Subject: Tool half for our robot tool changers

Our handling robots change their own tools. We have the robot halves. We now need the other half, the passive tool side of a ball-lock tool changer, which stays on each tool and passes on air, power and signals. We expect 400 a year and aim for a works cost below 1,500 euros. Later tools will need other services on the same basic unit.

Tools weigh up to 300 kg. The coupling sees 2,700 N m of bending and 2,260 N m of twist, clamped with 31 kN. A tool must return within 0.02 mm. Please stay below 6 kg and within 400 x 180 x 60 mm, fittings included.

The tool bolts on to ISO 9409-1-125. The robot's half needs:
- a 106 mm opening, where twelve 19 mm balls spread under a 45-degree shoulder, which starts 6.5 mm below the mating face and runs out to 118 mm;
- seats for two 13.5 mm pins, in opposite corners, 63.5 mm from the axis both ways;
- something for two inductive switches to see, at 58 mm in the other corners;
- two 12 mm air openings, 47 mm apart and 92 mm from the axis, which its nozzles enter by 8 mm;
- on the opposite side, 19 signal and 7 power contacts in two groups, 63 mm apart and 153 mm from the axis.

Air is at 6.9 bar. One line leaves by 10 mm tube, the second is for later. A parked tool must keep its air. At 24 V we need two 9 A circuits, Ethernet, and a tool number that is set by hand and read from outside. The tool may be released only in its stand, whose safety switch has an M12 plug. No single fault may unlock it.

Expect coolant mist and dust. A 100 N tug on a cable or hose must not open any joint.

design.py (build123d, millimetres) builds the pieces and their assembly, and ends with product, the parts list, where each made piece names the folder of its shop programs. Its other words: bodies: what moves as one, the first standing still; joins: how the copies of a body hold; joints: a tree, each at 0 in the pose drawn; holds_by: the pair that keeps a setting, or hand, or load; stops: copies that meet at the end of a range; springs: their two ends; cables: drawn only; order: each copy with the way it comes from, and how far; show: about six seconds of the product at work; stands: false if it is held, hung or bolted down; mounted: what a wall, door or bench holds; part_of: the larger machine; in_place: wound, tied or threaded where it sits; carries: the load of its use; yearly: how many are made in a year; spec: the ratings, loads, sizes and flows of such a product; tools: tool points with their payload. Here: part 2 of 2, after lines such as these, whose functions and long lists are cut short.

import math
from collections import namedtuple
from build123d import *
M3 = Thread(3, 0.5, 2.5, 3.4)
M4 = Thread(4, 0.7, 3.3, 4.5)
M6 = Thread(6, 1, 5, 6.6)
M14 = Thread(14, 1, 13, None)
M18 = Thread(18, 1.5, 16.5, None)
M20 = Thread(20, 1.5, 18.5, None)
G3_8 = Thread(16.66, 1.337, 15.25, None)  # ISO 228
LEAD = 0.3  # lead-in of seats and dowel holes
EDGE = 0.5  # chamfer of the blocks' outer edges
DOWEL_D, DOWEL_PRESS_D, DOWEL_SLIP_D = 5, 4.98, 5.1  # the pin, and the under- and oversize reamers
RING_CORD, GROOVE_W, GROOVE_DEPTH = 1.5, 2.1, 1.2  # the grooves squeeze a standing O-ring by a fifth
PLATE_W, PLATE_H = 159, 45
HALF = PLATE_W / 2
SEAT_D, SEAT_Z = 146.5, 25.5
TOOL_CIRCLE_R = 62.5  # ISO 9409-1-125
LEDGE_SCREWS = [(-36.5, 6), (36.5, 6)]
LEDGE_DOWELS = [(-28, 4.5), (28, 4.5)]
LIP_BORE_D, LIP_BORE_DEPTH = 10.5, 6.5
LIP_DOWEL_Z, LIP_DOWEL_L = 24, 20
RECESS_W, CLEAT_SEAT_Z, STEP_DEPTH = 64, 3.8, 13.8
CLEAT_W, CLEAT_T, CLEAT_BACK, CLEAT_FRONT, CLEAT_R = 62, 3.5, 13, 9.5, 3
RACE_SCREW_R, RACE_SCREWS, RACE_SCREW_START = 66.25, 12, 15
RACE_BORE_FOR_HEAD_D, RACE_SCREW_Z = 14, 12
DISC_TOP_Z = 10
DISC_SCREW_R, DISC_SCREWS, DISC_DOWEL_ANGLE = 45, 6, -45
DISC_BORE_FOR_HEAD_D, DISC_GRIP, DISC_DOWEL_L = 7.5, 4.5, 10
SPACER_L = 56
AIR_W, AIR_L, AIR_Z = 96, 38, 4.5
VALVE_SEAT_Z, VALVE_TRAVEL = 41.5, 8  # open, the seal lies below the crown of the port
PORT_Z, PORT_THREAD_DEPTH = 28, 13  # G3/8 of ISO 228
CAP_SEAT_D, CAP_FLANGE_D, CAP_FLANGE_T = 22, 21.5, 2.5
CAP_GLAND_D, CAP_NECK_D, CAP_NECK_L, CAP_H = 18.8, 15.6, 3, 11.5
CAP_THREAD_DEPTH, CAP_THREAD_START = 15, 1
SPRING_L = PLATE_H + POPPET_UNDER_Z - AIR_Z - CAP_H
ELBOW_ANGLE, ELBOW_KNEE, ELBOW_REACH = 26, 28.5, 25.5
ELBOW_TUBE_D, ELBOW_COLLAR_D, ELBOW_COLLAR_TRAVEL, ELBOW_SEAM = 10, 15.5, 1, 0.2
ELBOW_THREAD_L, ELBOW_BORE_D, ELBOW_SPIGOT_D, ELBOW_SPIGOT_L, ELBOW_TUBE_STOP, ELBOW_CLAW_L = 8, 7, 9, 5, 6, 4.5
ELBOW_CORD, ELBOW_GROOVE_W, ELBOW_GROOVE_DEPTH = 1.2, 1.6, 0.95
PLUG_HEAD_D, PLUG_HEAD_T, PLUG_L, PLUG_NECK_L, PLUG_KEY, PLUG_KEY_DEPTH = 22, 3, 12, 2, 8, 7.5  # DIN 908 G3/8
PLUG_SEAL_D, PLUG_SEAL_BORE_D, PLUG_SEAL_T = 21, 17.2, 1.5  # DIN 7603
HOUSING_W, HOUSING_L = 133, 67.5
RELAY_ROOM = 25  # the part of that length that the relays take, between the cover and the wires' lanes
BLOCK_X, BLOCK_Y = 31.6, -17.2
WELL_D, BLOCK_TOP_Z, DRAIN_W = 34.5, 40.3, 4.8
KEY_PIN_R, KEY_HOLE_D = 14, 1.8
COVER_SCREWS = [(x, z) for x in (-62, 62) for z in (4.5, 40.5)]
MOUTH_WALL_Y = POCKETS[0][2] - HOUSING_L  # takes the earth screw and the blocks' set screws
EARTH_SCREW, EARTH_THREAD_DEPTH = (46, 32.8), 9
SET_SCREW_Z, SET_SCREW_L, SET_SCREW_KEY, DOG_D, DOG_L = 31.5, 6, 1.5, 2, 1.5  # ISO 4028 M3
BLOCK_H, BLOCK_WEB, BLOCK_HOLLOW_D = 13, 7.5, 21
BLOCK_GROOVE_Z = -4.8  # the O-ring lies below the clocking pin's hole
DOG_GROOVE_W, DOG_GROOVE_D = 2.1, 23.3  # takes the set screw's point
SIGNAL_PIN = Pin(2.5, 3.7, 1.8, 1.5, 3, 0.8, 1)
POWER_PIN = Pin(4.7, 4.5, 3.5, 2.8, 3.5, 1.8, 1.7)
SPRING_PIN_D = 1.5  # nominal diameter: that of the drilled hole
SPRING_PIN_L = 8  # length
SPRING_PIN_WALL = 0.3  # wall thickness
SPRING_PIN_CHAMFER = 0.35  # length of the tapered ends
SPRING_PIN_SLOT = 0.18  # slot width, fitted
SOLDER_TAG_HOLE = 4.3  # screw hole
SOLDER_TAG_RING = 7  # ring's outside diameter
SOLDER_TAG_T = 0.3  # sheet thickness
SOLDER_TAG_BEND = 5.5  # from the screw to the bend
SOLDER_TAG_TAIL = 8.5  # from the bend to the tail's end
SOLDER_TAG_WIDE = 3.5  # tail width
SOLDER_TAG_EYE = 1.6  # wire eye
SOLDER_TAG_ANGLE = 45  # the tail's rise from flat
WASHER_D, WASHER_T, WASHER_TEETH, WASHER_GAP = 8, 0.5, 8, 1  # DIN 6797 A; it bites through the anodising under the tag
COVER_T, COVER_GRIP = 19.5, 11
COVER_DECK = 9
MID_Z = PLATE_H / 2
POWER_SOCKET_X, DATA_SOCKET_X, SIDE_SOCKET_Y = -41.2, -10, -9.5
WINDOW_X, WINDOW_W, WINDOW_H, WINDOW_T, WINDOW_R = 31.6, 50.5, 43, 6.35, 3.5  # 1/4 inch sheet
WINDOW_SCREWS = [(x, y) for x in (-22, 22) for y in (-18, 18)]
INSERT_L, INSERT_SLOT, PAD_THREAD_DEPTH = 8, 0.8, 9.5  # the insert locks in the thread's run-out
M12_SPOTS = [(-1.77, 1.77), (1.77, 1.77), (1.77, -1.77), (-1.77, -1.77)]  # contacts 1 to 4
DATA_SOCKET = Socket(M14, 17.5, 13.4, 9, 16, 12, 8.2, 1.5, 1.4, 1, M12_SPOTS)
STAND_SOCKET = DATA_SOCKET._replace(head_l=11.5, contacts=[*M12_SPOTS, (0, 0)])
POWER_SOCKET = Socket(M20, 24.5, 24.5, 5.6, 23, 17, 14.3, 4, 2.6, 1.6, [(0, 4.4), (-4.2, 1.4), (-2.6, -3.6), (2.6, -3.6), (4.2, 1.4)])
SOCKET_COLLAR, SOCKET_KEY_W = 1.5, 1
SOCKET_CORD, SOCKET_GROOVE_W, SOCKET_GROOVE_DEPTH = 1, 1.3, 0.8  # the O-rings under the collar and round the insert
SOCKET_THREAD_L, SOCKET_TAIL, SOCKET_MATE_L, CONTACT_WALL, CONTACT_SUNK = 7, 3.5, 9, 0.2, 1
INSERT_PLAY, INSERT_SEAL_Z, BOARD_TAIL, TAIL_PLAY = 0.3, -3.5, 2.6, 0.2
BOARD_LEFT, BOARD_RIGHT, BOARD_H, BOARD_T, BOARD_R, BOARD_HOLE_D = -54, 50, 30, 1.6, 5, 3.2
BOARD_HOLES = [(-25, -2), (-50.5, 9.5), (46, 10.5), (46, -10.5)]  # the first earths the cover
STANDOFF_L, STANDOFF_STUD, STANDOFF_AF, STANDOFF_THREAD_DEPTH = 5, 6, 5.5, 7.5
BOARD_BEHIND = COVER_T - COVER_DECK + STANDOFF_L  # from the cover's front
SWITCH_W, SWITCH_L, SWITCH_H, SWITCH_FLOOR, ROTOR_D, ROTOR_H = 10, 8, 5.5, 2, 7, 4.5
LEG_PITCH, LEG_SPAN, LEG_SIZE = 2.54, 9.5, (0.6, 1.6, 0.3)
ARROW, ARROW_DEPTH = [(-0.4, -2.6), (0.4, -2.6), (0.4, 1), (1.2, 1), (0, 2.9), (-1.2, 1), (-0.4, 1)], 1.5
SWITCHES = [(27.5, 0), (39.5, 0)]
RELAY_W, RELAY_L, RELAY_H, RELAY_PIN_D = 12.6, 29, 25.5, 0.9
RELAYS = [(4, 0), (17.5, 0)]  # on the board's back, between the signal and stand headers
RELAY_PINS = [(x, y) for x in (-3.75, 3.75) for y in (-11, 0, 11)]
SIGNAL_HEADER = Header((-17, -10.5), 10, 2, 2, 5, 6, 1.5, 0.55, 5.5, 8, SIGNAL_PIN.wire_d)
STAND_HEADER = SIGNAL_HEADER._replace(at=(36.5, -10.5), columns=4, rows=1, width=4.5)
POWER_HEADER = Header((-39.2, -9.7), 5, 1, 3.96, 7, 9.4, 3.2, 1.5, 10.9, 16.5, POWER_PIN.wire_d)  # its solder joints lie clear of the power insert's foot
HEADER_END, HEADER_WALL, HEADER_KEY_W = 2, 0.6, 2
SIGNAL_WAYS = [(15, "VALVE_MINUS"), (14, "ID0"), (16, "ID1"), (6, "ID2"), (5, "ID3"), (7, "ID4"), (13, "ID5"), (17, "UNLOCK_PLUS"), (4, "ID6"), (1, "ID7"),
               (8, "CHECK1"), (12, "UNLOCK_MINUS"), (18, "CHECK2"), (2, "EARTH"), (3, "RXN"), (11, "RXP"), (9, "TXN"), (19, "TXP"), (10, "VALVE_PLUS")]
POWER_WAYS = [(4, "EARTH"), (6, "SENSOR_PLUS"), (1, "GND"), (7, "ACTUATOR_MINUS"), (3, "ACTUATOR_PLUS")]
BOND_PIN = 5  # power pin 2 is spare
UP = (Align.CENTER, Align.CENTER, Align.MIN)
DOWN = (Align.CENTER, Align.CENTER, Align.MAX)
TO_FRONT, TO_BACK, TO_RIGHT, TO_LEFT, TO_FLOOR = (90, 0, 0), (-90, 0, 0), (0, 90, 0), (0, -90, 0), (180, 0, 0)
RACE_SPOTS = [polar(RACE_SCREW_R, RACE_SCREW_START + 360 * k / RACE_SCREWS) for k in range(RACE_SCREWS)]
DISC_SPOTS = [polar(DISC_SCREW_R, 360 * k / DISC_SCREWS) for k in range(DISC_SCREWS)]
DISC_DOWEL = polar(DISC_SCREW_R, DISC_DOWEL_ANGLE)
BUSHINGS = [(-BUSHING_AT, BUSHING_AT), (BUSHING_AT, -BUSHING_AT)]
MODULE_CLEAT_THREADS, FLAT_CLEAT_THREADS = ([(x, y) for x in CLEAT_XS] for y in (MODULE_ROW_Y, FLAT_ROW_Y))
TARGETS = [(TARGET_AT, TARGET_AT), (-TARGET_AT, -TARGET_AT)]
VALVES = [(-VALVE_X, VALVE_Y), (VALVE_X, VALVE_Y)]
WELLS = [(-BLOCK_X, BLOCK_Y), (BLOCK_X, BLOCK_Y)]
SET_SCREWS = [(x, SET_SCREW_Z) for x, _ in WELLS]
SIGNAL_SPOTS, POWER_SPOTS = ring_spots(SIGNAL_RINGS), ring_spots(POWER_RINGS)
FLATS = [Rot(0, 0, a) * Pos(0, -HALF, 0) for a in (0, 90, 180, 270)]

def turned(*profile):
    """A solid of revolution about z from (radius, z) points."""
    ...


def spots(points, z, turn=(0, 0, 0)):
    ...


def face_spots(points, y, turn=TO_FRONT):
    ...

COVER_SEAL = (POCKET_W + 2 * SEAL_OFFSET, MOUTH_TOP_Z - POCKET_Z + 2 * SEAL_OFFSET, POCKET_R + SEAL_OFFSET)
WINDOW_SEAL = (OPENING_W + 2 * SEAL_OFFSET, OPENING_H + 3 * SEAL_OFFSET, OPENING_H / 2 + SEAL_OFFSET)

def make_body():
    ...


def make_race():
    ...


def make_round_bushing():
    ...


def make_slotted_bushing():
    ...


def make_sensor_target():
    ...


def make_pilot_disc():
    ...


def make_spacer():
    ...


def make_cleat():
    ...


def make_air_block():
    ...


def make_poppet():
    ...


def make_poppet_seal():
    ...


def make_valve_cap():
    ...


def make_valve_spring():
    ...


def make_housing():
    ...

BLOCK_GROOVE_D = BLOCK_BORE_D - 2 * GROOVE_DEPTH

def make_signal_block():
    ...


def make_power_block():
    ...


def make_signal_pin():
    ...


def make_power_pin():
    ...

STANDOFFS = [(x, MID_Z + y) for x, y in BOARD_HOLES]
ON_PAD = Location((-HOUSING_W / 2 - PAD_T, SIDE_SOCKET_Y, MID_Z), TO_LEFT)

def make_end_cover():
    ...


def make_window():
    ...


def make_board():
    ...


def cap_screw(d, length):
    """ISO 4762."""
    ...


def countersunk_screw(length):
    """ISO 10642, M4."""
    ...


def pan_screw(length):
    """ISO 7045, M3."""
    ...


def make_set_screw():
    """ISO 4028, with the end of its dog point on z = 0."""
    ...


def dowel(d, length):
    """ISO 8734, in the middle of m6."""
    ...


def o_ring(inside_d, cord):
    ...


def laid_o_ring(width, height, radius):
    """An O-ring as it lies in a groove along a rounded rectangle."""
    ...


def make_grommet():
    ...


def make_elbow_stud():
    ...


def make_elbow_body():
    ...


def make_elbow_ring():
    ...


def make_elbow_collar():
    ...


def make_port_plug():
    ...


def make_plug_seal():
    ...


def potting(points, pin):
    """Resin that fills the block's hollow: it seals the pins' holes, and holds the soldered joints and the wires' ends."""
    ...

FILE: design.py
def socket_shell(size):
    r, mate, head, nose = size.thread.d / 2, size.mate_d / 2, size.head_d / 2, size.nose_d / 2
    with BuildPart() as shell:
        add(turned((mate, LEAD - SOCKET_THREAD_L), (mate + LEAD, -SOCKET_THREAD_L), (r - EDGE, -SOCKET_THREAD_L), (r, EDGE - SOCKET_THREAD_L), (r, SOCKET_GROOVE_DEPTH),
                   (r + SOCKET_GROOVE_W, SOCKET_GROOVE_DEPTH), (r + SOCKET_GROOVE_W, 0), (head, 0), (head, SOCKET_COLLAR),
                   (nose, size.head_l - LEAD), (nose - LEAD, size.head_l), (mate, size.head_l)))
        with BuildSketch(Plane.XY.offset(SOCKET_GROOVE_DEPTH + EDGE)):
            Circle(size.head_d)
            RegularPolygon(size.flats / 2, 6, major_radius=False, mode=Mode.SUBTRACT)
        extrude(amount=size.head_l, mode=Mode.SUBTRACT)
    return shell.part


def socket_insert(size, on_board=False):
    mate, core, face = size.mate_d / 2, size.insert_d / 2, size.head_l + size.proud
    floor, slide, root = face - SOCKET_MATE_L, mate - INSERT_PLAY / 2, mate - SOCKET_GROOVE_DEPTH
    low, high = INSERT_SEAL_Z - SOCKET_GROOVE_W / 2, INSERT_SEAL_Z + SOCKET_GROOVE_W / 2
    pressed = [(0, -SOCKET_THREAD_L), (mate, -SOCKET_THREAD_L), (mate, floor)]
    sliding = [(0, -BOARD_BEHIND), (slide, -BOARD_BEHIND), (slide, low), (root, low), (root, high), (slide, high), (slide, floor - LEAD), (slide - LEAD, floor)]
    with BuildPart() as insert:
        add(turned(*(sliding if on_board else pressed), (core, floor), (core, face - LEAD), (core - LEAD, face), (0, face)))
        with Locations((0, core, floor)):
            Box(SOCKET_KEY_W, SOCKET_KEY_W, SOCKET_MATE_L, align=UP, mode=Mode.SUBTRACT)  # keyway
        with Locations(*size.contacts):
            Hole(size.contact_d / 2)
    return insert.part


def socket_contact(size, on_board=False):
    r, tail, face = size.contact_d / 2, size.tail_d / 2, size.head_l + size.proud
    mouth, floor = face - CONTACT_SUNK, face - SOCKET_MATE_L + CONTACT_SUNK
    back, length = (-BOARD_BEHIND, BOARD_TAIL) if on_board else (-SOCKET_THREAD_L, SOCKET_TAIL)
    return turned((0, back - length), (tail, back - length), (tail, back), (r, back), (r, mouth), (r - CONTACT_WALL, mouth), (r - CONTACT_WALL, floor), (0, floor))


def make_standoff():
    with BuildPart() as standoff:
        with BuildSketch():
            RegularPolygon(STANDOFF_AF / 2, 6, major_radius=False, rotation=30)
        extrude(amount=STANDOFF_L)
        Cylinder(M3.d / 2, STANDOFF_STUD, align=DOWN)
        with Locations((0, 0, STANDOFF_L)):
            Hole(M3.d / 2, STANDOFF_L - 1)
    return standoff.part


def make_switch_case():
    with BuildPart() as case:
        Box(SWITCH_W, SWITCH_L, SWITCH_H, align=UP)
        with Locations((0, 0, SWITCH_H)):
            Hole(ROTOR_D / 2 + 0.05, SWITCH_H - SWITCH_FLOOR)
        with GridLocations(LEG_PITCH, LEG_SPAN, 3, 2):
            Box(*LEG_SIZE, align=UP)
    return case.part


def make_switch_rotor():
    with BuildPart() as rotor:
        with Locations((0, 0, SWITCH_FLOOR)):
            Cylinder(ROTOR_D / 2, ROTOR_H, align=UP)
        with BuildSketch(Plane.XY.offset(SWITCH_FLOOR + ROTOR_H)):
            Polygon(*ARROW, align=None)
        extrude(amount=-ARROW_DEPTH, mode=Mode.SUBTRACT)  # slot for a screwdriver
    return rotor.part


def make_relay():
    with BuildPart() as relay:
        Box(RELAY_W, RELAY_L, RELAY_H, align=UP)
        chamfer(relay.edges().group_by(Axis.Z)[-1], EDGE)
        with Locations(*RELAY_PINS):
            Cylinder(RELAY_PIN_D / 2, BOARD_TAIL, align=DOWN)
    return relay.part


def header_length(header):
    return (header.columns - 1) * header.pitch + 2 * HEADER_END


def header_spots(header):
    """From way 1 on."""
    return [(((header.columns - 1) / 2 - c) * header.pitch, (r - (header.rows - 1) / 2) * header.pitch) for c in range(header.columns) for r in range(header.rows)]


def header_socket(header):
    length = header_length(header)
    with BuildPart() as socket:
        Box(length, header.width, header.height, align=UP)
        with Locations((0, 0, header.floor)):
            Box(length - 2 * HEADER_WALL, header.width - 2 * HEADER_WALL, header.height, align=UP, mode=Mode.SUBTRACT)
            with Locations((0, header.width / 2)):
                Box(HEADER_KEY_W + 0.1, 2 * HEADER_WALL, header.height, align=UP, mode=Mode.SUBTRACT)  # keyway
        with Locations(*header_spots(header)):
            Hole(header.post_d / 2)
    return socket.part


def header_post(header):
    with BuildPart() as post:
        with Locations((0, 0, -BOARD_TAIL)):
            Cylinder(header.post_d / 2, BOARD_TAIL + header.post_h, align=UP)
    return post.part


def header_plug(header):
    length, width = (size - 2 * HEADER_WALL - 0.05 for size in (header_length(header), header.width))
    with BuildPart() as plug:
        with Locations((0, 0, header.floor)):
            Box(length, width, header.plug_h - header.floor, align=UP)
            with Locations((0, width / 2)):
                Box(HEADER_KEY_W, 2 * HEADER_WALL, header.plug_h - header.floor, align=UP)  # key
        with Locations(*spots(header_spots(header), header.plug_h)):
            CounterBoreHole(header.post_d / 2, header.wire_d / 2 + 0.1, header.plug_h - header.post_h + 1)
    return plug.part


def make_solder_tag_tag():
    with BuildPart() as tag:
        Cylinder(SOLDER_TAG_RING / 2, SOLDER_TAG_T, align=(Align.CENTER, Align.CENTER, Align.MIN))
        with Locations((SOLDER_TAG_BEND / 2, 0, SOLDER_TAG_T / 2)):
            Box(SOLDER_TAG_BEND, SOLDER_TAG_WIDE, SOLDER_TAG_T)
        with Locations(Location((SOLDER_TAG_BEND, 0, SOLDER_TAG_T / 2), (90, 0, 0))):
            Cylinder(SOLDER_TAG_T / 2, SOLDER_TAG_WIDE)  # rounds the bend
        with Locations(Location((SOLDER_TAG_BEND, 0, SOLDER_TAG_T / 2), (0, -SOLDER_TAG_ANGLE, 0))):
            with Locations(((SOLDER_TAG_TAIL - SOLDER_TAG_WIDE / 2) / 2, 0, 0)):
                Box(SOLDER_TAG_TAIL - SOLDER_TAG_WIDE / 2, SOLDER_TAG_WIDE, SOLDER_TAG_T)
            with Locations((SOLDER_TAG_TAIL - SOLDER_TAG_WIDE / 2, 0, 0)):
                Cylinder(SOLDER_TAG_WIDE / 2, SOLDER_TAG_T)
                Cylinder(SOLDER_TAG_EYE / 2, 3 * SOLDER_TAG_T, mode=Mode.SUBTRACT)
        Cylinder(SOLDER_TAG_HOLE / 2, 3 * SOLDER_TAG_T, mode=Mode.SUBTRACT)
    return tag.part


def make_toothed_washer():
    with BuildPart() as washer:
        with BuildSketch():
            Circle(WASHER_D / 2)
            Circle(SOLDER_TAG_HOLE / 2, mode=Mode.SUBTRACT)
            with PolarLocations(WASHER_D / 2, WASHER_TEETH):
                Rectangle(2 * WASHER_GAP, WASHER_GAP, mode=Mode.SUBTRACT)
        extrude(amount=WASHER_T)
    return washer.part


def make_thread_insert():
    with BuildPart() as insert:
        add(turned((M4.d / 2, 0), (M6.d / 2, 0), (M6.d / 2, EDGE - INSERT_L), (M6.d / 2 - EDGE, -INSERT_L), (M4.d / 2, -INSERT_L)))
        Box(2 * M6.d, INSERT_SLOT, INSERT_SLOT, align=DOWN, mode=Mode.SUBTRACT)
    return insert.part


def make_spring_pin_pin():
    with BuildPart() as pin:
        with Locations((0, 0, -SPRING_PIN_L / 2)):
            Cylinder(SPRING_PIN_D / 2, SPRING_PIN_L)
            chamfer(pin.edges().filter_by(GeomType.CIRCLE), SPRING_PIN_CHAMFER, 0.5 * SPRING_PIN_WALL)
            Cylinder(SPRING_PIN_D / 2 - SPRING_PIN_WALL, SPRING_PIN_L, mode=Mode.SUBTRACT)
        with Locations((0, -SPRING_PIN_D / 2, -SPRING_PIN_L / 2)):
            Box(SPRING_PIN_SLOT, SPRING_PIN_D, SPRING_PIN_L, mode=Mode.SUBTRACT)
    return pin.part


# ---------------------------------------------------------------- places

AT_SPACER = FLATS[0]
AT_AIR = FLATS[2]
AT_HOUSING = AT_SPACER * Pos(0, -SPACER_L, 0)
AT_COVER = AT_HOUSING * Pos(0, -HOUSING_L, 0)
AT_SIGNAL_BLOCK, AT_POWER_BLOCK = AT_BLOCKS = [AT_HOUSING * place for place in spots(WELLS, BLOCK_TOP_Z)]
AT_VALVES = [AT_AIR * place for place in spots(VALVES, 0)]
AT_PORTS = [Location((place.position.X, HALF + AIR_L, PORT_Z), TO_BACK) for place in AT_VALVES]
AT_ELBOW = AT_PORTS[0] * Rot(0, 0, -ELBOW_ANGLE)
AT_CLEATS = [place * Pos(0, 0, CLEAT_SEAT_Z - CLEAT_T) for place in (AT_SPACER, AT_HOUSING)]
AT_POWER_SOCKET, AT_DATA_SOCKET, AT_WINDOW = [AT_COVER * place for place in face_spots([(x, MID_Z) for x in (POWER_SOCKET_X, DATA_SOCKET_X, WINDOW_X)], -COVER_T)]
AT_STAND_SOCKET = AT_COVER * Location((HOUSING_W / 2, SIDE_SOCKET_Y, MID_Z), TO_RIGHT)
AT_BOARD = AT_COVER * Location((0, BOARD_BEHIND + BOARD_T - COVER_T, MID_Z), TO_FRONT)
AT_SWITCHES = [AT_BOARD * place for place in spots(SWITCHES, BOARD_T)]
AT_RELAYS = [AT_BOARD * place for place in spots(RELAYS, 0, TO_FLOOR)]
AT_SIGNAL_HEADER, AT_STAND_HEADER, AT_POWER_HEADER = [AT_BOARD * place for place in spots([SIGNAL_HEADER.at, STAND_HEADER.at, POWER_HEADER.at], 0, TO_FLOOR)]
AT_TAG = AT_HOUSING * face_spots([EARTH_SCREW], MOUTH_WALL_Y - WASHER_T)[0] * Rot(0, 0, -90)


def at(place, x=0.0, y=0.0, z=0.0):
    return [round(v, 3) for v in (place * Pos(x, y, z)).position]


def wire(d, colour, *corners):
    """A wire along straight runs through the corners, bent at more than three diameters' radius."""
    points, radius = [Vector(*p) for p in corners], 3.2 * d
    ways = [(b - a).normalized() for a, b in zip(points, points[1:])]
    through = [(points[0], ways[0])]
    for corner, before, after in zip(points[1:], ways, ways[1:]):
        reach = radius * math.tan(math.radians(before.get_angle(after)) / 2)
        through += [(corner - before * reach, before), (corner + after * reach, after)]
    through.append((points[-1], ways[-1]))
    return {"d": d, "finish": f"{colour} plastic", "through": [["plate", [round(v, 2) for v in p], [round(v, 3) for v in way]] for p, way in through]}


def harness():
    """Every wire, from a solder cup to a plug or the earth tag. Each has a lane of its own, and the pins' wires a service loop"""
    rim_y, wires = AT_COVER.position.Y + RELAY_ROOM, []  # the lanes lie behind the relays
    signal = [at(AT_SIGNAL_BLOCK, *p, -BLOCK_WEB - SIGNAL_PIN.tail_l) for p in SIGNAL_SPOTS]
    power = [at(AT_POWER_BLOCK, *p, -BLOCK_WEB - POWER_PIN.tail_l) for p in POWER_SPOTS]
    # Tool number, unlock lines, and Ethernet as two pairs
    colours = {"TXP": "yellow", "TXN": "orange", "RXP": "white", "RXN": "blue", "EARTH": "green"}
    for way, ((pin, net), cell) in enumerate(zip(SIGNAL_WAYS, header_spots(SIGNAL_HEADER))):
        (x, y, z), end = signal[pin - 1], at(AT_SIGNAL_HEADER, *cell, SIGNAL_HEADER.post_h)
        level, loop_x, lane = 21.75 + 0.26 * (x + BLOCK_X), 4 + way, rim_y + 8.9 + way // 2
        wires.append(wire(SIGNAL_PIN.wire_d, colours.get(net, "grey"), (x, y, z), (x, y, level), (loop_x, y, level), (loop_x, lane, level),
                          (loop_x, lane, end[2]), (end[0], lane, end[2]), end))
    # Power and earth
    for way, ((pin, _), cell, colour) in enumerate(zip(POWER_WAYS, header_spots(POWER_HEADER), ("#4f9a3c", "brown", "blue", "black", "red"))):
        (x, y, z), end = power[pin - 1], at(AT_POWER_HEADER, *cell, POWER_HEADER.post_h)
        level, loop_x, lane = z - 7.8, x + 11, rim_y + 19.4 + 1.8 * way
        wires.append(wire(POWER_PIN.wire_d, colour, (x, y, z), (x, y, level), (loop_x, lane, level), (loop_x, lane, level - 11.2), (end[0], lane, end[2]), end))
    (x, y, z), eye = power[BOND_PIN - 1], at(AT_TAG * Location((SOLDER_TAG_BEND, 0, 0), (0, -SOLDER_TAG_ANGLE, 0)), SOLDER_TAG_TAIL - SOLDER_TAG_WIDE / 2)
    wires.append(wire(POWER_PIN.wire_d, "#4f9a3c", (x, y, z), (x, y, eye[2] - 2), (eye[0], eye[1] + 0.5, eye[2] - 0.5)))
    # Tool stand's switch
    for k, (spot, cell, colour) in enumerate(zip(M12_SPOTS, header_spots(STAND_HEADER), ("brown", "white", "blue", "black"))):
        (x, y, z), end = at(AT_STAND_SOCKET, *spot, -SOCKET_THREAD_L - SOCKET_TAIL), at(AT_STAND_HEADER, *cell, STAND_HEADER.post_h)
        aside, turn_y = 1.2 * (spot[1] < 0), end[1] + 6.5 + 1.2 * k
        wires.append(wire(STAND_HEADER.wire_d, colour, (x, y, z), (x - 3.5 - aside, y, z), (x - 3.5 - aside, turn_y, z + aside), (end[0], turn_y, end[2]), end))
    return wires


if __name__ == "__main__":
    lip_dowel, target, cleat = dowel(DOWEL_D, LIP_DOWEL_L), make_sensor_target(), make_cleat()
    race_screw, disc_screw, lip_screw, cover_screw = cap_screw(8, 30), cap_screw(4, 10), cap_screw(6, 16), cap_screw(5, 20)
    air_screw, cleat_screw, window_screw, board_screw = cap_screw(6, 16), countersunk_screw(10), pan_screw(12), pan_screw(5)
    poppet, poppet_seal, cap, cap_seal, spring = make_poppet(), make_poppet_seal(), make_valve_cap(), o_ring(CAP_NECK_D, 2), make_valve_spring()
    signal_pin, power_pin, key_pin = make_signal_pin(), make_power_pin(), make_spring_pin_pin()
    block_seal, set_screw, standoff, switch_case, switch_rotor = o_ring(BLOCK_GROOVE_D, RING_CORD), make_set_screw(), make_standoff(), make_switch_case(), make_switch_rotor()
    power_contact, data_contact, stand_contact = socket_contact(POWER_SOCKET, on_board=True), socket_contact(DATA_SOCKET, on_board=True), socket_contact(STAND_SOCKET)
    post, power_post, relay = header_post(SIGNAL_HEADER), header_post(POWER_HEADER), make_relay()
    lip_screws = spots(LEDGE_SCREWS, PLATE_H - LIP_BORE_DEPTH)
    seal_sunk, under_collar = GROOVE_DEPTH - RING_CORD / 2, Pos(0, 0, SOCKET_GROOVE_DEPTH - SOCKET_CORD / 2)

    assembly = Compound(children=[
        Location() * make_body(),  # Body-1
        Pos(0, 0, SEAT_Z) * make_race(),  # Race-1
        *[place * race_screw for place in spots(RACE_SPOTS, RACE_SCREW_Z, TO_FLOOR)],  # Race screw
        Pos(*BUSHINGS[0], PLATE_H) * make_round_bushing(),  # Round bushing-1
        Location((*BUSHINGS[1], PLATE_H), (0, 0, -45)) * make_slotted_bushing(),  # Slotted bushing-1
        *[place * target for place in spots(TARGETS, PLATE_H)],  # Sensor target
        Pos(0, 0, DISC_TOP_Z) * make_pilot_disc(),  # Pilot disc-1
        Pos(*DISC_DOWEL, DISC_TOP_Z - DISC_DOWEL_L / 2) * dowel(DOWEL_D, DISC_DOWEL_L),  # Disc dowel-1
        *[place * disc_screw for place in spots(DISC_SPOTS, DISC_TOP_Z - DISC_GRIP, TO_FLOOR)],  # Disc screw
        Pos(0, 0, DISC_TOP_Z) * make_grommet(),  # Grommet-1
        AT_SPACER * make_spacer(),  # Spacer-1
        *[flat * place * lip_dowel for flat in (AT_SPACER, AT_HOUSING, AT_AIR) for place in spots(LEDGE_DOWELS, LIP_DOWEL_Z)],  # Lip dowel
        *[flat * place * lip_screw for flat in (AT_SPACER, AT_HOUSING) for place in lip_screws],  # Module screw
        *[place * cleat for place in AT_CLEATS],  # Cleat
        *[flat * place * cleat_screw for flat in AT_CLEATS for place in spots(MODULE_CLEAT_THREADS + FLAT_CLEAT_THREADS, 0, TO_FLOOR)],  # Cleat screw
        AT_AIR * make_air_block(),  # Air block-1
        *[AT_AIR * place * air_screw for place in lip_screws],  # Air module screw
        *[place * Pos(0, 0, PLATE_H) * poppet for place in AT_VALVES],  # Poppet
        *[place * Pos(0, 0, PLATE_H) * poppet_seal for place in AT_VALVES],  # Poppet seal
        *[place * Pos(0, 0, AIR_Z + CAP_H) * spring for place in AT_VALVES],  # Valve spring
        *[place * Pos(0, 0, AIR_Z) * cap for place in AT_VALVES],  # Valve cap
        *[place * Pos(0, 0, AIR_Z + CAP_FLANGE_T + CAP_NECK_L / 2) * cap_seal for place in AT_VALVES],  # Cap O-ring
        AT_PORTS[0] * make_elbow_stud(),  # Elbow stud-1
        AT_PORTS[0] * Pos(0, 0, ELBOW_GROOVE_DEPTH - ELBOW_CORD / 2) * o_ring(G3_8.d + ELBOW_GROOVE_W - ELBOW_CORD, ELBOW_CORD),  # Elbow O-ring-1
        AT_ELBOW * make_elbow_body(),  # Elbow body-1
        AT_ELBOW * make_elbow_ring(),  # Elbow ring-1
        AT_ELBOW * make_elbow_collar(),  # Elbow collar-1
        AT_PORTS[1] * make_plug_seal(),  # Plug seal-1
        AT_PORTS[1] * Pos(0, 0, PLUG_SEAL_T) * make_port_plug(),  # Port plug-1
        AT_HOUSING * make_housing(),  # Housing-1
        AT_SIGNAL_BLOCK * make_signal_block(),  # Signal block-1
        AT_POWER_BLOCK * make_power_block(),  # Power block-1
        *[AT_SIGNAL_BLOCK * place * signal_pin for place in spots(SIGNAL_SPOTS, 0)],  # Signal pin
        *[AT_POWER_BLOCK * place * power_pin for place in spots(POWER_SPOTS, 0)],  # Power pin
        AT_SIGNAL_BLOCK * potting(SIGNAL_SPOTS, SIGNAL_PIN),  # Signal potting-1

        AT_POWER_BLOCK * potting(POWER_SPOTS, POWER_PIN),  # Power potting-1
        *[place * Pos(0, KEY_PIN_R, 0) * key_pin for place in AT_BLOCKS],  # Clocking pin
        *[place * Pos(0, 0, BLOCK_GROOVE_Z - GROOVE_W / 2) * block_seal for place in AT_BLOCKS],  # Block O-ring
        *[AT_HOUSING * place * set_screw for place in face_spots(SET_SCREWS, BLOCK_Y - DOG_GROOVE_D / 2)],  # Block set screw
        AT_TAG * Pos(0, 0, -WASHER_T) * make_toothed_washer(),  # Earth washer-1
        AT_TAG * make_solder_tag_tag(),  # Earth tag-1
        AT_TAG * Pos(0, 0, SOLDER_TAG_T) * cap_screw(4, 8),  # Earth screw-1
        AT_COVER * Location((0, seal_sunk, MID_Z), TO_FRONT) * laid_o_ring(*COVER_SEAL),  # Cover O-ring-1
        AT_COVER * make_end_cover(),  # End cover-1
        *[AT_COVER * place * cover_screw for place in face_spots(COVER_SCREWS, -COVER_GRIP)],  # Cover screw
        AT_POWER_SOCKET * socket_shell(POWER_SOCKET),  # Power socket shell-1
        AT_POWER_SOCKET * under_collar * o_ring(POWER_SOCKET.thread.d, SOCKET_CORD),  # Power socket O-ring-1
        AT_POWER_SOCKET * socket_insert(POWER_SOCKET, on_board=True),  # Power socket insert-1
        AT_POWER_SOCKET * Pos(0, 0, INSERT_SEAL_Z) * o_ring(POWER_SOCKET.mate_d - 2 * SOCKET_GROOVE_DEPTH, SOCKET_CORD),  # Power insert O-ring-1
        *[AT_POWER_SOCKET * place * power_contact for place in spots(POWER_SOCKET.contacts, 0)],  # Power socket contact
        AT_DATA_SOCKET * socket_shell(DATA_SOCKET),  # Data socket shell-1
        AT_DATA_SOCKET * under_collar * o_ring(DATA_SOCKET.thread.d, SOCKET_CORD),  # Data socket O-ring-1
        AT_DATA_SOCKET * socket_insert(DATA_SOCKET, on_board=True),  # Data socket insert-1
        AT_DATA_SOCKET * Pos(0, 0, INSERT_SEAL_Z) * o_ring(DATA_SOCKET.mate_d - 2 * SOCKET_GROOVE_DEPTH, SOCKET_CORD),  # Data insert O-ring-1
        *[AT_DATA_SOCKET * place * data_contact for place in spots(DATA_SOCKET.contacts, 0)],  # Data socket contact
        AT_STAND_SOCKET * socket_shell(STAND_SOCKET),  # Stand socket shell-1
        AT_STAND_SOCKET * under_collar * o_ring(STAND_SOCKET.thread.d, SOCKET_CORD),  # Stand socket O-ring-1
        AT_STAND_SOCKET * socket_insert(STAND_SOCKET),  # Stand socket insert-1
        *[AT_STAND_SOCKET * place * stand_contact for place in spots(STAND_SOCKET.contacts, 0)],  # Stand socket contact
        AT_WINDOW * make_window(),  # Window-1
        AT_WINDOW * Pos(0, 0, seal_sunk) * laid_o_ring(*WINDOW_SEAL),  # Window O-ring-1
        *[AT_WINDOW * place * window_screw for place in spots(WINDOW_SCREWS, WINDOW_T)],  # Window screw
        AT_COVER * ON_PAD * make_thread_insert(),  # Earth insert-1
        *[AT_COVER * place * standoff for place in face_spots(STANDOFFS, -COVER_DECK, TO_BACK)],  # Standoff
        AT_BOARD * make_board(),  # Board-1
        *[AT_BOARD * place * board_screw for place in spots(BOARD_HOLES, 0, TO_FLOOR)],  # Board screw
        *[place * switch_case for place in AT_SWITCHES],  # Number switch
        *[place * switch_rotor for place in AT_SWITCHES],  # Number switch rotor
        *[place * relay for place in AT_RELAYS],  # Relay
        AT_SIGNAL_HEADER * header_socket(SIGNAL_HEADER),  # Signal header-1
        *[AT_SIGNAL_HEADER * place * post for place in spots(header_spots(SIGNAL_HEADER), 0)],  # Signal header post
        AT_SIGNAL_HEADER * header_plug(SIGNAL_HEADER),  # Signal plug-1
        AT_STAND_HEADER * header_socket(STAND_HEADER),  # Stand header-1
        *[AT_STAND_HEADER * place * post for place in spots(header_spots(STAND_HEADER), 0)],  # Stand header post
        AT_STAND_HEADER * header_plug(STAND_HEADER),  # Stand plug-1
        AT_POWER_HEADER * header_socket(POWER_HEADER),  # Power header-1
        *[AT_POWER_HEADER * place * power_post for place in spots(header_spots(POWER_HEADER), 0)],  # Power header post
        AT_POWER_HEADER * header_plug(POWER_HEADER),  # Power plug-1
    ])


def copies(name, last, first=1):
    return [f"{name}-{k}" for k in range(first, last + 1)]


def made(folder, material, finish, **more):
    return {"folder": folder, "material": material, "finish": finish, **more}


def bought(name, material, finish, grams, **more):
    return {"bought": name, "material": material, "finish": finish, "grams": grams, **more}


def male(thread, z0, z1):
    return {"male": True, "d": thread.d, "pitch": thread.pitch, "from": [0, 0, z0], "to": [0, 0, z1]}


def female(thread, start, end):
    return {"male": False, "d": thread.d, "pitch": thread.pitch, "from": list(start), "to": list(end)}


def socket_pieces(name, title, thread, grams):
    return {f"{name} shell": bought(title, "brass, nickel plated", "nickel", grams, threads=[male(thread, 0, -SOCKET_THREAD_L)]),
            f"{name} O-ring": bought(f"O-ring {thread.d} x {SOCKET_CORD}", "rubber NBR", "black rubber", 0.05),
            f"{name} insert": bought(title, "pa66", "black plastic", grams / 8),
            f"{name} contact": bought(title, "brass, gold plated", "gold", grams / 60)}


def header_pieces(name, size, grams, post_grams):
    return {f"{name} header": bought(f"keyed board header {size}", "pa66", "white plastic", grams),
            f"{name} header post": bought(f"keyed board header {size}", "brass, tinned", "tinned", post_grams),
            f"{name} plug": bought(f"keyed crimp plug {size}", "pa66", "white plastic", grams)}


def put(names, way, travel):
    return {"put": names, "from": way, "travel": travel}


ABOVE, BELOW, FRONT, BACK, RIGHT, LEFT = [0, 0, 1], [0, 0, -1], [0, -1, 0], [0, 1, 0], [1, 0, 0], [-1, 0, 0]
AL6061, BLACK, BLUE = "aluminium 6061-T6", "#2e2e30 anodised aluminium", "#86a9b8 paint"
ELBOW = "push-in elbow G3/8, 10 mm tube, long, swivelling, with sealing ring, 10 bar"
SWITCH = "hexadecimal rotary code switch 10 x 10, 16 detents, 24 V 0.1 A"
CONTACTS = {name: copies(f"{name} contact", len(size.contacts)) for name, size in (("Power socket", POWER_SOCKET), ("Data socket", DATA_SOCKET), ("Stand socket", STAND_SOCKET))}
POSTS = {name: copies(f"{name} header post", len(header_spots(header))) for name, header in (("Signal", SIGNAL_HEADER), ("Stand", STAND_HEADER), ("Power", POWER_HEADER))}
TUBE_WAY = [b - a for a, b in zip(at(AT_ELBOW), at(AT_ELBOW, 1))]

product = {
    "name": "Robot tool changer, tool half with air and electrical modules",
    "yearly": 400,
    "part_of": "robot tool changer",
    "pieces": {
        "Body": made("body", "aluminium 7075-T6", BLACK),
        "Race": made("race", "bearing steel 100Cr6", "ground steel"),
        "Round bushing": made("round_bushing", "stainless steel 420", "ground stainless steel"),
        "Slotted bushing": made("slotted_bushing", "stainless steel 420", "ground stainless steel"),
        "Sensor target": made("sensor_target", "free-cutting steel 11SMnPb30", "nickel"),
        "Pilot disc": made("pilot_disc", AL6061, "#d9909a anodised aluminium"),
        "Spacer": made("spacer", AL6061, BLACK),
        "Cleat": made("cleat", AL6061, "anodised aluminium"),
        "Air block": made("air_block", AL6061, BLACK, threads=[female(M18, (x, y, AIR_Z + CAP_FLANGE_T + CAP_NECK_L), (x, y, AIR_Z + CAP_THREAD_DEPTH)) for x, y in VALVES]),
        "Poppet": made("poppet", "stainless steel 303", "stainless steel"),
        "Poppet seal": made("poppet_seal", "rubber NBR", "black rubber"),
        "Valve cap": made("valve_cap", "brass C360", "brass", threads=[male(M18, CAP_FLANGE_T + CAP_NECK_L, CAP_H)]),
        "Valve spring": made("valve_spring", "stainless steel 304", "stainless steel"),
        "Housing": made("housing", AL6061, BLACK),
        "End cover": made("end_cover", AL6061, BLACK),
        "Signal block": made("signal_block", "phenolic laminate", "#38383a plastic"),
        "Power block": made("power_block", "phenolic laminate", "#cfcba8 plastic"),
        "Signal pin": made("signal_pin", "brass C360", "gold"),
        "Power pin": made("power_pin", "brass C360", "gold"),
        "Window": made("window", "PC", "#554c44 clear plastic"),
        "Board": made("board", "FR4", "green"),
        "Race screw": {"bought": "ISO4762 M8x30", "finish": BLUE},
        "Disc screw": {"bought": "ISO4762 M4x10"},
        "Module screw": {"bought": "ISO4762 M6x16", "finish": BLUE},
        "Air module screw": {"bought": "ISO4762 M6x16", "finish": "stainless steel"},
        "Cleat screw": {"bought": "ISO10642 M4x10", "finish": BLUE},
        "Cover screw": {"bought": "ISO4762 M5x20", "finish": BLUE},
        "Window screw": {"bought": "ISO7045 M3x12", "finish": "stainless steel"},
        "Board screw": {"bought": "ISO7045 M3x5"},
        "Earth screw": {"bought": "ISO4762 M4x8"},
        "Lip dowel": bought("hardened dowel pin 5 m6 x 20, steel, ISO 8734", "hardened steel, 60 HRC", "ground steel", 3.1),
        "Disc dowel": bought("hardened dowel pin 5 m6 x 10, steel, ISO 8734", "hardened steel, 60 HRC", "ground steel", 1.5),
        "Clocking pin": bought("slotted spring pin ISO 8752 1.5 x 8, heavy duty, 1.58 kN", "spring steel", "oiled spring steel", 0.066, flexible=True),
        "Grommet": bought("rubber snap-in grommet, blind, for a 12 mm hole in a 0.8 mm panel, flange 18.5", "rubber", "black rubber", 0.8),
        "Cap O-ring": bought("O-ring 15.5 x 2", "rubber NBR", "black rubber", 0.2),
        "Block O-ring": bought("O-ring 22.5 x 1.5", "rubber NBR", "black rubber", 0.2),
        "Cover O-ring": bought("O-ring 91 x 1.5", "rubber NBR", "black rubber", 0.6),
        "Window O-ring": bought("O-ring 36 x 1.5", "rubber NBR", "black rubber", 0.3),
        "Elbow stud": bought(ELBOW, "brass", "nickel", 32, threads=[male(G3_8, 0, -ELBOW_THREAD_L)]),
        "Elbow O-ring": bought("O-ring 17 x 1.2", "rubber NBR", "black rubber", 0.1),
        "Elbow body": bought(ELBOW, "pbt", "#46484a plastic", 7),
        "Elbow ring": bought(ELBOW, "brass", "nickel", 2.8),
        "Elbow collar": bought(ELBOW, "pom", "#38a5e8 plastic", 0.6),
        "Port plug": bought("screw plug DIN908 G3/8, steel, hexagon socket 8", "mild steel S235", "zinc steel", 24.6, threads=[male(G3_8, -PLUG_NECK_L, -PLUG_L)]),
        "Plug seal": bought("flat sealing ring DIN 7603 17 x 21 x 1.5, aluminium, for G3/8", "aluminium", "aluminium", 0.5),
        "Block set screw": bought("set screw ISO 4028 M3 x 6, dog point, with locking patch", "stainless steel 304", "stainless steel", 0.2,
                                  threads=[male(M3, SET_SCREW_L, DOG_L)]),
        "Signal potting": bought("epoxy potting resin", "epoxy", "black plastic", 2),
        "Power potting": bought("epoxy potting resin", "epoxy", "black plastic", 2),
        "Earth washer": bought("toothed lock washer DIN 6797 A 4.3 x 8 x 0.5", "spring steel", "zinc steel", 0.14),
        "Earth insert": bought("slotted thread insert M4 in M6 x 8, stainless", "stainless steel 303", "stainless steel", 0.8,
                               threads=[male(M6, 0, -INSERT_L), female(M4, (0, 0, 0), (0, 0, -INSERT_L))]),
        "Earth tag": bought("solder tag M4, tail bent up 45 deg", "brass, tinned", "tinned", 0.147),
        "Standoff": bought("male-female hexagon standoff M3 x 5 + 6, 5.5 across flats, brass", "brass", "brass", 1.2,
                           threads=[male(M3, 0, -STANDOFF_STUD), female(M3, (0, 0, STANDOFF_L), (0, 0, 1))]),
        **socket_pieces("Power socket", "round power receptacle, two-piece for a board, 5 contacts, panel thread M20x1.5, sealed, 250 V 9 A", M20, 15),
        **socket_pieces("Data socket", "circular connector M12 D, two-piece for a board, 4 contacts, panel thread M14x1, sealed, 250 V 4 A", M14, 8),
        **socket_pieces("Stand socket", "circular connector M12 A, 5 contacts, panel thread M14x1, sealed, 60 V 4 A", M14, 9),
        "Power insert O-ring": bought("O-ring 15 x 1", "rubber NBR", "black rubber", 0.05),
        "Data insert O-ring": bought("O-ring 10 x 1", "rubber NBR", "black rubber", 0.03),
        "Number switch": bought(SWITCH, "pa66", "black plastic", 0.6),
        "Number switch rotor": bought(SWITCH, "pom", "white plastic", 0.2),
        "Relay": bought("force-guided relay 29 x 12.6 x 25.5, 24 V coil, 1 make and 1 break contact, 6 A", "pa66", "white plastic", 20),
        **header_pieces("Signal", "2 x 10, 2 mm pitch, 3 A", 0.7, 0.013),
        **header_pieces("Stand", "1 x 4, 2 mm pitch, 2 A", 0.3, 0.013),
        **header_pieces("Power", "1 x 5, 3.96 mm pitch, 10 A", 1.2, 0.2),
    },
    "bodies": {
        "plate": ["Body-1"],
        "poppet 1": ["Poppet-1", "Poppet seal-1"],
        "poppet 2": ["Poppet-2", "Poppet seal-2"],
        "elbow": ["Elbow body-1", "Elbow ring-1"],
        "collar": ["Elbow collar-1"],
        "rotor 1": ["Number switch rotor-1"],
        "rotor 2": ["Number switch rotor-2"],
    },
    "joins": [
        *[[name, "Body-1", "press"] for name in ("Round bushing-1", "Slotted bushing-1", *copies("Sensor target", 2))],
        ["Disc dowel-1", "Pilot disc-1", "press"],
        *[[f"Lip dowel-{2 * k + n}", name, "press"] for k, name in enumerate(("Spacer-1", "Housing-1", "Air block-1")) for n in (1, 2)],
        *[[name, "Signal block-1", "glue"] for name in copies("Signal pin", len(SIGNAL_SPOTS))],
        *[[name, "Power block-1", "glue"] for name in copies("Power pin", len(POWER_SPOTS))],
        *[[f"{name} potting-1", f"{name} block-1", "glue"] for name in ("Signal", "Power")],
        *[[name, "Housing-1", "press"] for name in copies("Clocking pin", 2)],
        *[[f"Poppet seal-{k}", f"Poppet-{k}", "overmould"] for k in (1, 2)],
        *[[name, "Board-1", "solder"] for names in (copies("Number switch", 2), copies("Relay", 2), *POSTS.values(), CONTACTS["Power socket"], CONTACTS["Data socket"]) for name in names],
        *[[contact, f"{name} insert-1", "press"] for name, contacts in CONTACTS.items() for contact in contacts],
        ["Stand socket shell-1", "Stand socket insert-1", "press"],
        ["Elbow ring-1", "Elbow body-1", "press"],
        *[[post, f"{name} header-1", "press"] for name, posts in POSTS.items() for post in posts],
        *[[post, f"{name} plug-1", "press"] for name, posts in POSTS.items() for post in posts],  # sprung contacts grip the posts, and the plugs pull off by hand
    ],
    # The lock's piston, cam and balls belong to the robot's half, which is sold by itself; this half has no drive.
    "joints": [
        *[{"name": f"air valve {k}", "type": "slide", "on": "plate", "moves": f"poppet {k}", "at": at(place, z=PLATE_H), "axis": BELOW, "range": [0, VALVE_TRAVEL]}
          for k, place in enumerate(AT_VALVES, 1)],
        {"name": "elbow swivel", "type": "hinge", "on": "plate", "moves": "elbow", "at": at(AT_ELBOW), "axis": FRONT, "holds_by": ["Elbow body-1", "Elbow stud-1"]},
        {"name": "tube release", "type": "slide", "on": "elbow", "moves": "collar", "at": at(AT_ELBOW, ELBOW_REACH, 0, ELBOW_KNEE), "axis": [-v for v in TUBE_WAY],
         "range": [0, ELBOW_COLLAR_TRAVEL], "holds_by": "hand"},
        *[{"name": f"tool number {k}", "type": "hinge", "on": "plate", "moves": f"rotor {k}", "at": at(place), "axis": BACK,
           "holds_by": [f"Number switch rotor-{k}", f"Number switch-{k}"]} for k, place in enumerate(AT_SWITCHES, 1)],
    ],
    "stops": [{"joint": f"air valve {k}", "at": travel, "between": pair} for k in (1, 2)
              for travel, pair in ((0, [f"Poppet seal-{k}", "Air block-1"]), (VALVE_TRAVEL, [f"Poppet-{k}", f"Valve cap-{k}"]))],
    "springs": [{"copy": f"Valve spring-{k}", "from": ["plate", at(place, z=AIR_Z + CAP_H)], "to": [f"poppet {k}", at(place, z=AIR_Z + CAP_H + SPRING_L)]}
                for k, place in enumerate(AT_VALVES, 1)],
    "tools": [{"on": "Body-1", "at": [0, 0, 0], "payload_kg": 300}],
    # Supply: all rails come, fused, from the robot's half through the contact pins, and are dead while the halves are parted.
    #   24 V sensor power and 24 V actuator power, 9 A each, and earth: five power pins, 1 mm2 wires, by the power plug and the board to the power socket.
    #   The sixth pin bonds the housing at the earth tag; a standoff bonds the cover and its earth pad. The seventh is spare.
    #   24 V logic, 0.1 A: off the sensor rail, through the board's fuse and reverse diode.
    #   Ethernet: four signal pins, by the signal plug and the board to the data socket; a fifth takes the screen to earth.
    #   Tool number: two code switches on the board, eight lines back through the signal plug.
    #   Unlock interlock: contacts 1 and 3 of the stand socket feed the stand's safety switch, whose two pulsed outputs test themselves for
    #   cross-shorts and pull in a force-guided relay each. One relay switches the unlock valve's plus, fused, and the other its minus (four signal pins),
    #   so no single bridge or welded contact unlocks the tool. Their break contacts report on two more pins.
    "cables": harness(),
    # Steel screws in metal are set with medium threadlocker, the modules' M6 at 7.9 N m; those of the window go in dry, at 0.15 N m.
    # Each pin gets its wire on the bench, before it is bonded in and potted. The wires pass through the housing with their block, and then get their plugs.
    # The signal and power plugs hang on service loops, and go on with the cover held 45 mm off the housing; they are listed with the cover
    "order": [
        {"put": ["Body-1"]},
        put(["Round bushing-1", "Slotted bushing-1", *copies("Sensor target", 2)], ABOVE, 35),
        put(["Race-1"], ABOVE, 30),
        put(copies("Race screw", RACE_SCREWS), BELOW, 50),
        {"group": "disc", "steps": [{"put": ["Pilot disc-1"]}, put(["Disc dowel-1"], ABOVE, 15), put(["Grommet-1"], ABOVE, 15)]},
        put(["@disc"], BELOW, 25),
        put(copies("Disc screw", DISC_SCREWS), BELOW, 25),
        {"group": "spacer", "steps": [{"put": ["Spacer-1"]}, put(copies("Lip dowel", 2), ABOVE, 30)]},
        put(["@spacer"], ABOVE, 55),
        put(copies("Module screw", 2), ABOVE, 30),
        put(["Cleat-1"], BELOW, 15),
        put(copies("Cleat screw", 6), BELOW, 20),
        {"group": "electrical module", "steps": [
            {"put": ["Housing-1"]},
            put([*copies("Lip dowel", 4, 3), *copies("Clocking pin", 2)], ABOVE, 30),
            *[step for k, (name, pins) in enumerate((("Signal", SIGNAL_SPOTS), ("Power", POWER_SPOTS)), 1) for step in (
                {"group": f"{name.lower()} block", "steps": [{"put": [f"{name} block-1"]}, put(copies(f"{name} pin", len(pins)), ABOVE, 15),
                                                             {"put": [f"{name} potting-1"], "in_place": "poured"}, put([f"Block O-ring-{k}"], BELOW, 15)]},
                put([f"@{name.lower()} block"], ABOVE, 25))],
            put(copies("Block set screw", 2), FRONT, 50),
            put(["Earth washer-1"], FRONT, 45),
            put(["Earth tag-1"], FRONT, 45),
            put(["Earth screw-1"], FRONT, 50),
            put(["Cover O-ring-1"], FRONT, 15),
            {"group": "cover", "steps": [
                {"put": ["End cover-1"]},
                *[step for name in ("Power socket", "Data socket") for step in (
                    {"group": f"{name.lower()} shell", "steps": [{"put": [f"{name} shell-1"]}, put([f"{name} O-ring-1"], BACK, 15)]},
                    put([f"@{name.lower()} shell"], FRONT, 20))],
                {"group": "stand socket", "steps": [{"put": ["Stand socket shell-1", "Stand socket insert-1", *CONTACTS["Stand socket"]]}, put(["Stand socket O-ring-1"], LEFT, 15)]},
                put(["@stand socket"], RIGHT, 20),
                put(copies("Standoff", 4), BACK, 25),
                {"group": "board", "steps": [
                    {"put": ["Board-1"]},
                    *[put([f"Number switch-{k}", f"Number switch rotor-{k}"], FRONT, 15) for k in (1, 2)],
                    *[put([f"{name} header-1", *posts], BACK, 20) for name, posts in POSTS.items()],
                    put(copies("Relay", 2), BACK, 30),
                    *[put([f"{name} insert-1", *CONTACTS[name]], FRONT, 15) for name in ("Power socket", "Data socket")],
                    put(["Power insert O-ring-1", "Data insert O-ring-1"], FRONT, 20)]},
                put(["@board"], BACK, 40),
                put(copies("Board screw", 4), BACK, 20),
                put([f"{name} plug-1" for name in POSTS], BACK, 20),
                {"group": "window", "steps": [{"put": ["Window-1"]}, put(["Window O-ring-1"], BACK, 10)]},
                put(["@window"], FRONT, 20),
                put(copies("Window screw", 4), FRONT, 20),
                put(["Earth insert-1"], LEFT, 15)]},
            put(["@cover"], FRONT, 30),
            put(copies("Cover screw", 4), FRONT, 35)]},
        put(["@electrical module"], ABOVE, 55),
        put(copies("Module screw", 4, 3), ABOVE, 30),
        put(["Cleat-2"], BELOW, 15),
        put(copies("Cleat screw", 12, 7), BELOW, 20),
        {"group": "air module", "steps": [
            {"put": ["Air block-1"]},
            put(copies("Lip dowel", 6, 5), ABOVE, 30),
            *[step for k in (1, 2) for step in (
                {"group": f"poppet {k}", "steps": [{"put": [f"Poppet-{k}"]}, {"put": [f"Poppet seal-{k}"], "in_place": "poured"}]},
                put([f"@poppet {k}"], BELOW, 50),
                put([f"Valve spring-{k}"], BELOW, 45),
                {"group": f"cap {k}", "steps": [{"put": [f"Valve cap-{k}"]}, put([f"Cap O-ring-{k}"], ABOVE, 30)]},
                put([f"@cap {k}"], BELOW, 35))],
            put(["Plug seal-1"], BACK, 15),
            put(["Port plug-1"], BACK, 20),
            {"group": "elbow", "steps": [{"put": ["Elbow stud-1", "Elbow body-1", "Elbow ring-1", "Elbow collar-1"]}, put(["Elbow O-ring-1"], FRONT, 15)]},
            put(["@elbow"], BACK, 20)]},
        put(["@air module"], ABOVE, 55),
        put(copies("Air module screw", 2), ABOVE, 30),
    ],
    "show": [
        {"move": {"tool number 1": 135, "tool number 2": 225}, "seconds": 1},
        {"move": {"elbow swivel": 150}, "seconds": 1.2},
        {"move": {"elbow swivel": 0, "tube release": ELBOW_COLLAR_TRAVEL}, "seconds": 1.2},
        {"move": {"tube release": 0}, "seconds": 0.4},
        {"move": {"air valve 1": VALVE_TRAVEL, "air valve 2": VALVE_TRAVEL}, "seconds": 1},
        {"light": True, "seconds": 0.8},
        {"move": {"air valve 1": 0, "air valve 2": 0}, "seconds": 0.8},
    ],
    "carries": [{"on": ["Race-1"], "newtons": 2943, "way": ABOVE}],
    "stands": False,
    "mounted": ["Body-1"],  # the tool is bolted to the body, and both hang by the race from the robot's half
    "spec": {
        "grams": 5200,  # estimated: 2.8 kg for the plate, and the modules by their volume
        "volts": 24,
        "mates": [["Body-1", f"PCD {2 * TOOL_CIRCLE_R:g}"], ["Air block-1", "G3/8"]],
        "loads": [{"on": "Race-1", "newtons": 31000, "way": ABOVE}, {"in": "Air block-1", "bar": 6.9},
                  {"on": "Race-1", "newtons": 2943, "way": RIGHT, "at": [0, 0, 960]}],  # clamping force, air, and 2,700 N m of bending
        "flows": [{"of": "air", "bar": 6.9, "in": at(AT_VALVES[0], z=PLATE_H + 0.5), "out": at(AT_ELBOW, ELBOW_REACH - 2, 0, ELBOW_KNEE),
                   "open": {"air valve 1": VALVE_TRAVEL}, "shut": {"air valve 1": 0}, "bore": 6}],
    },
}
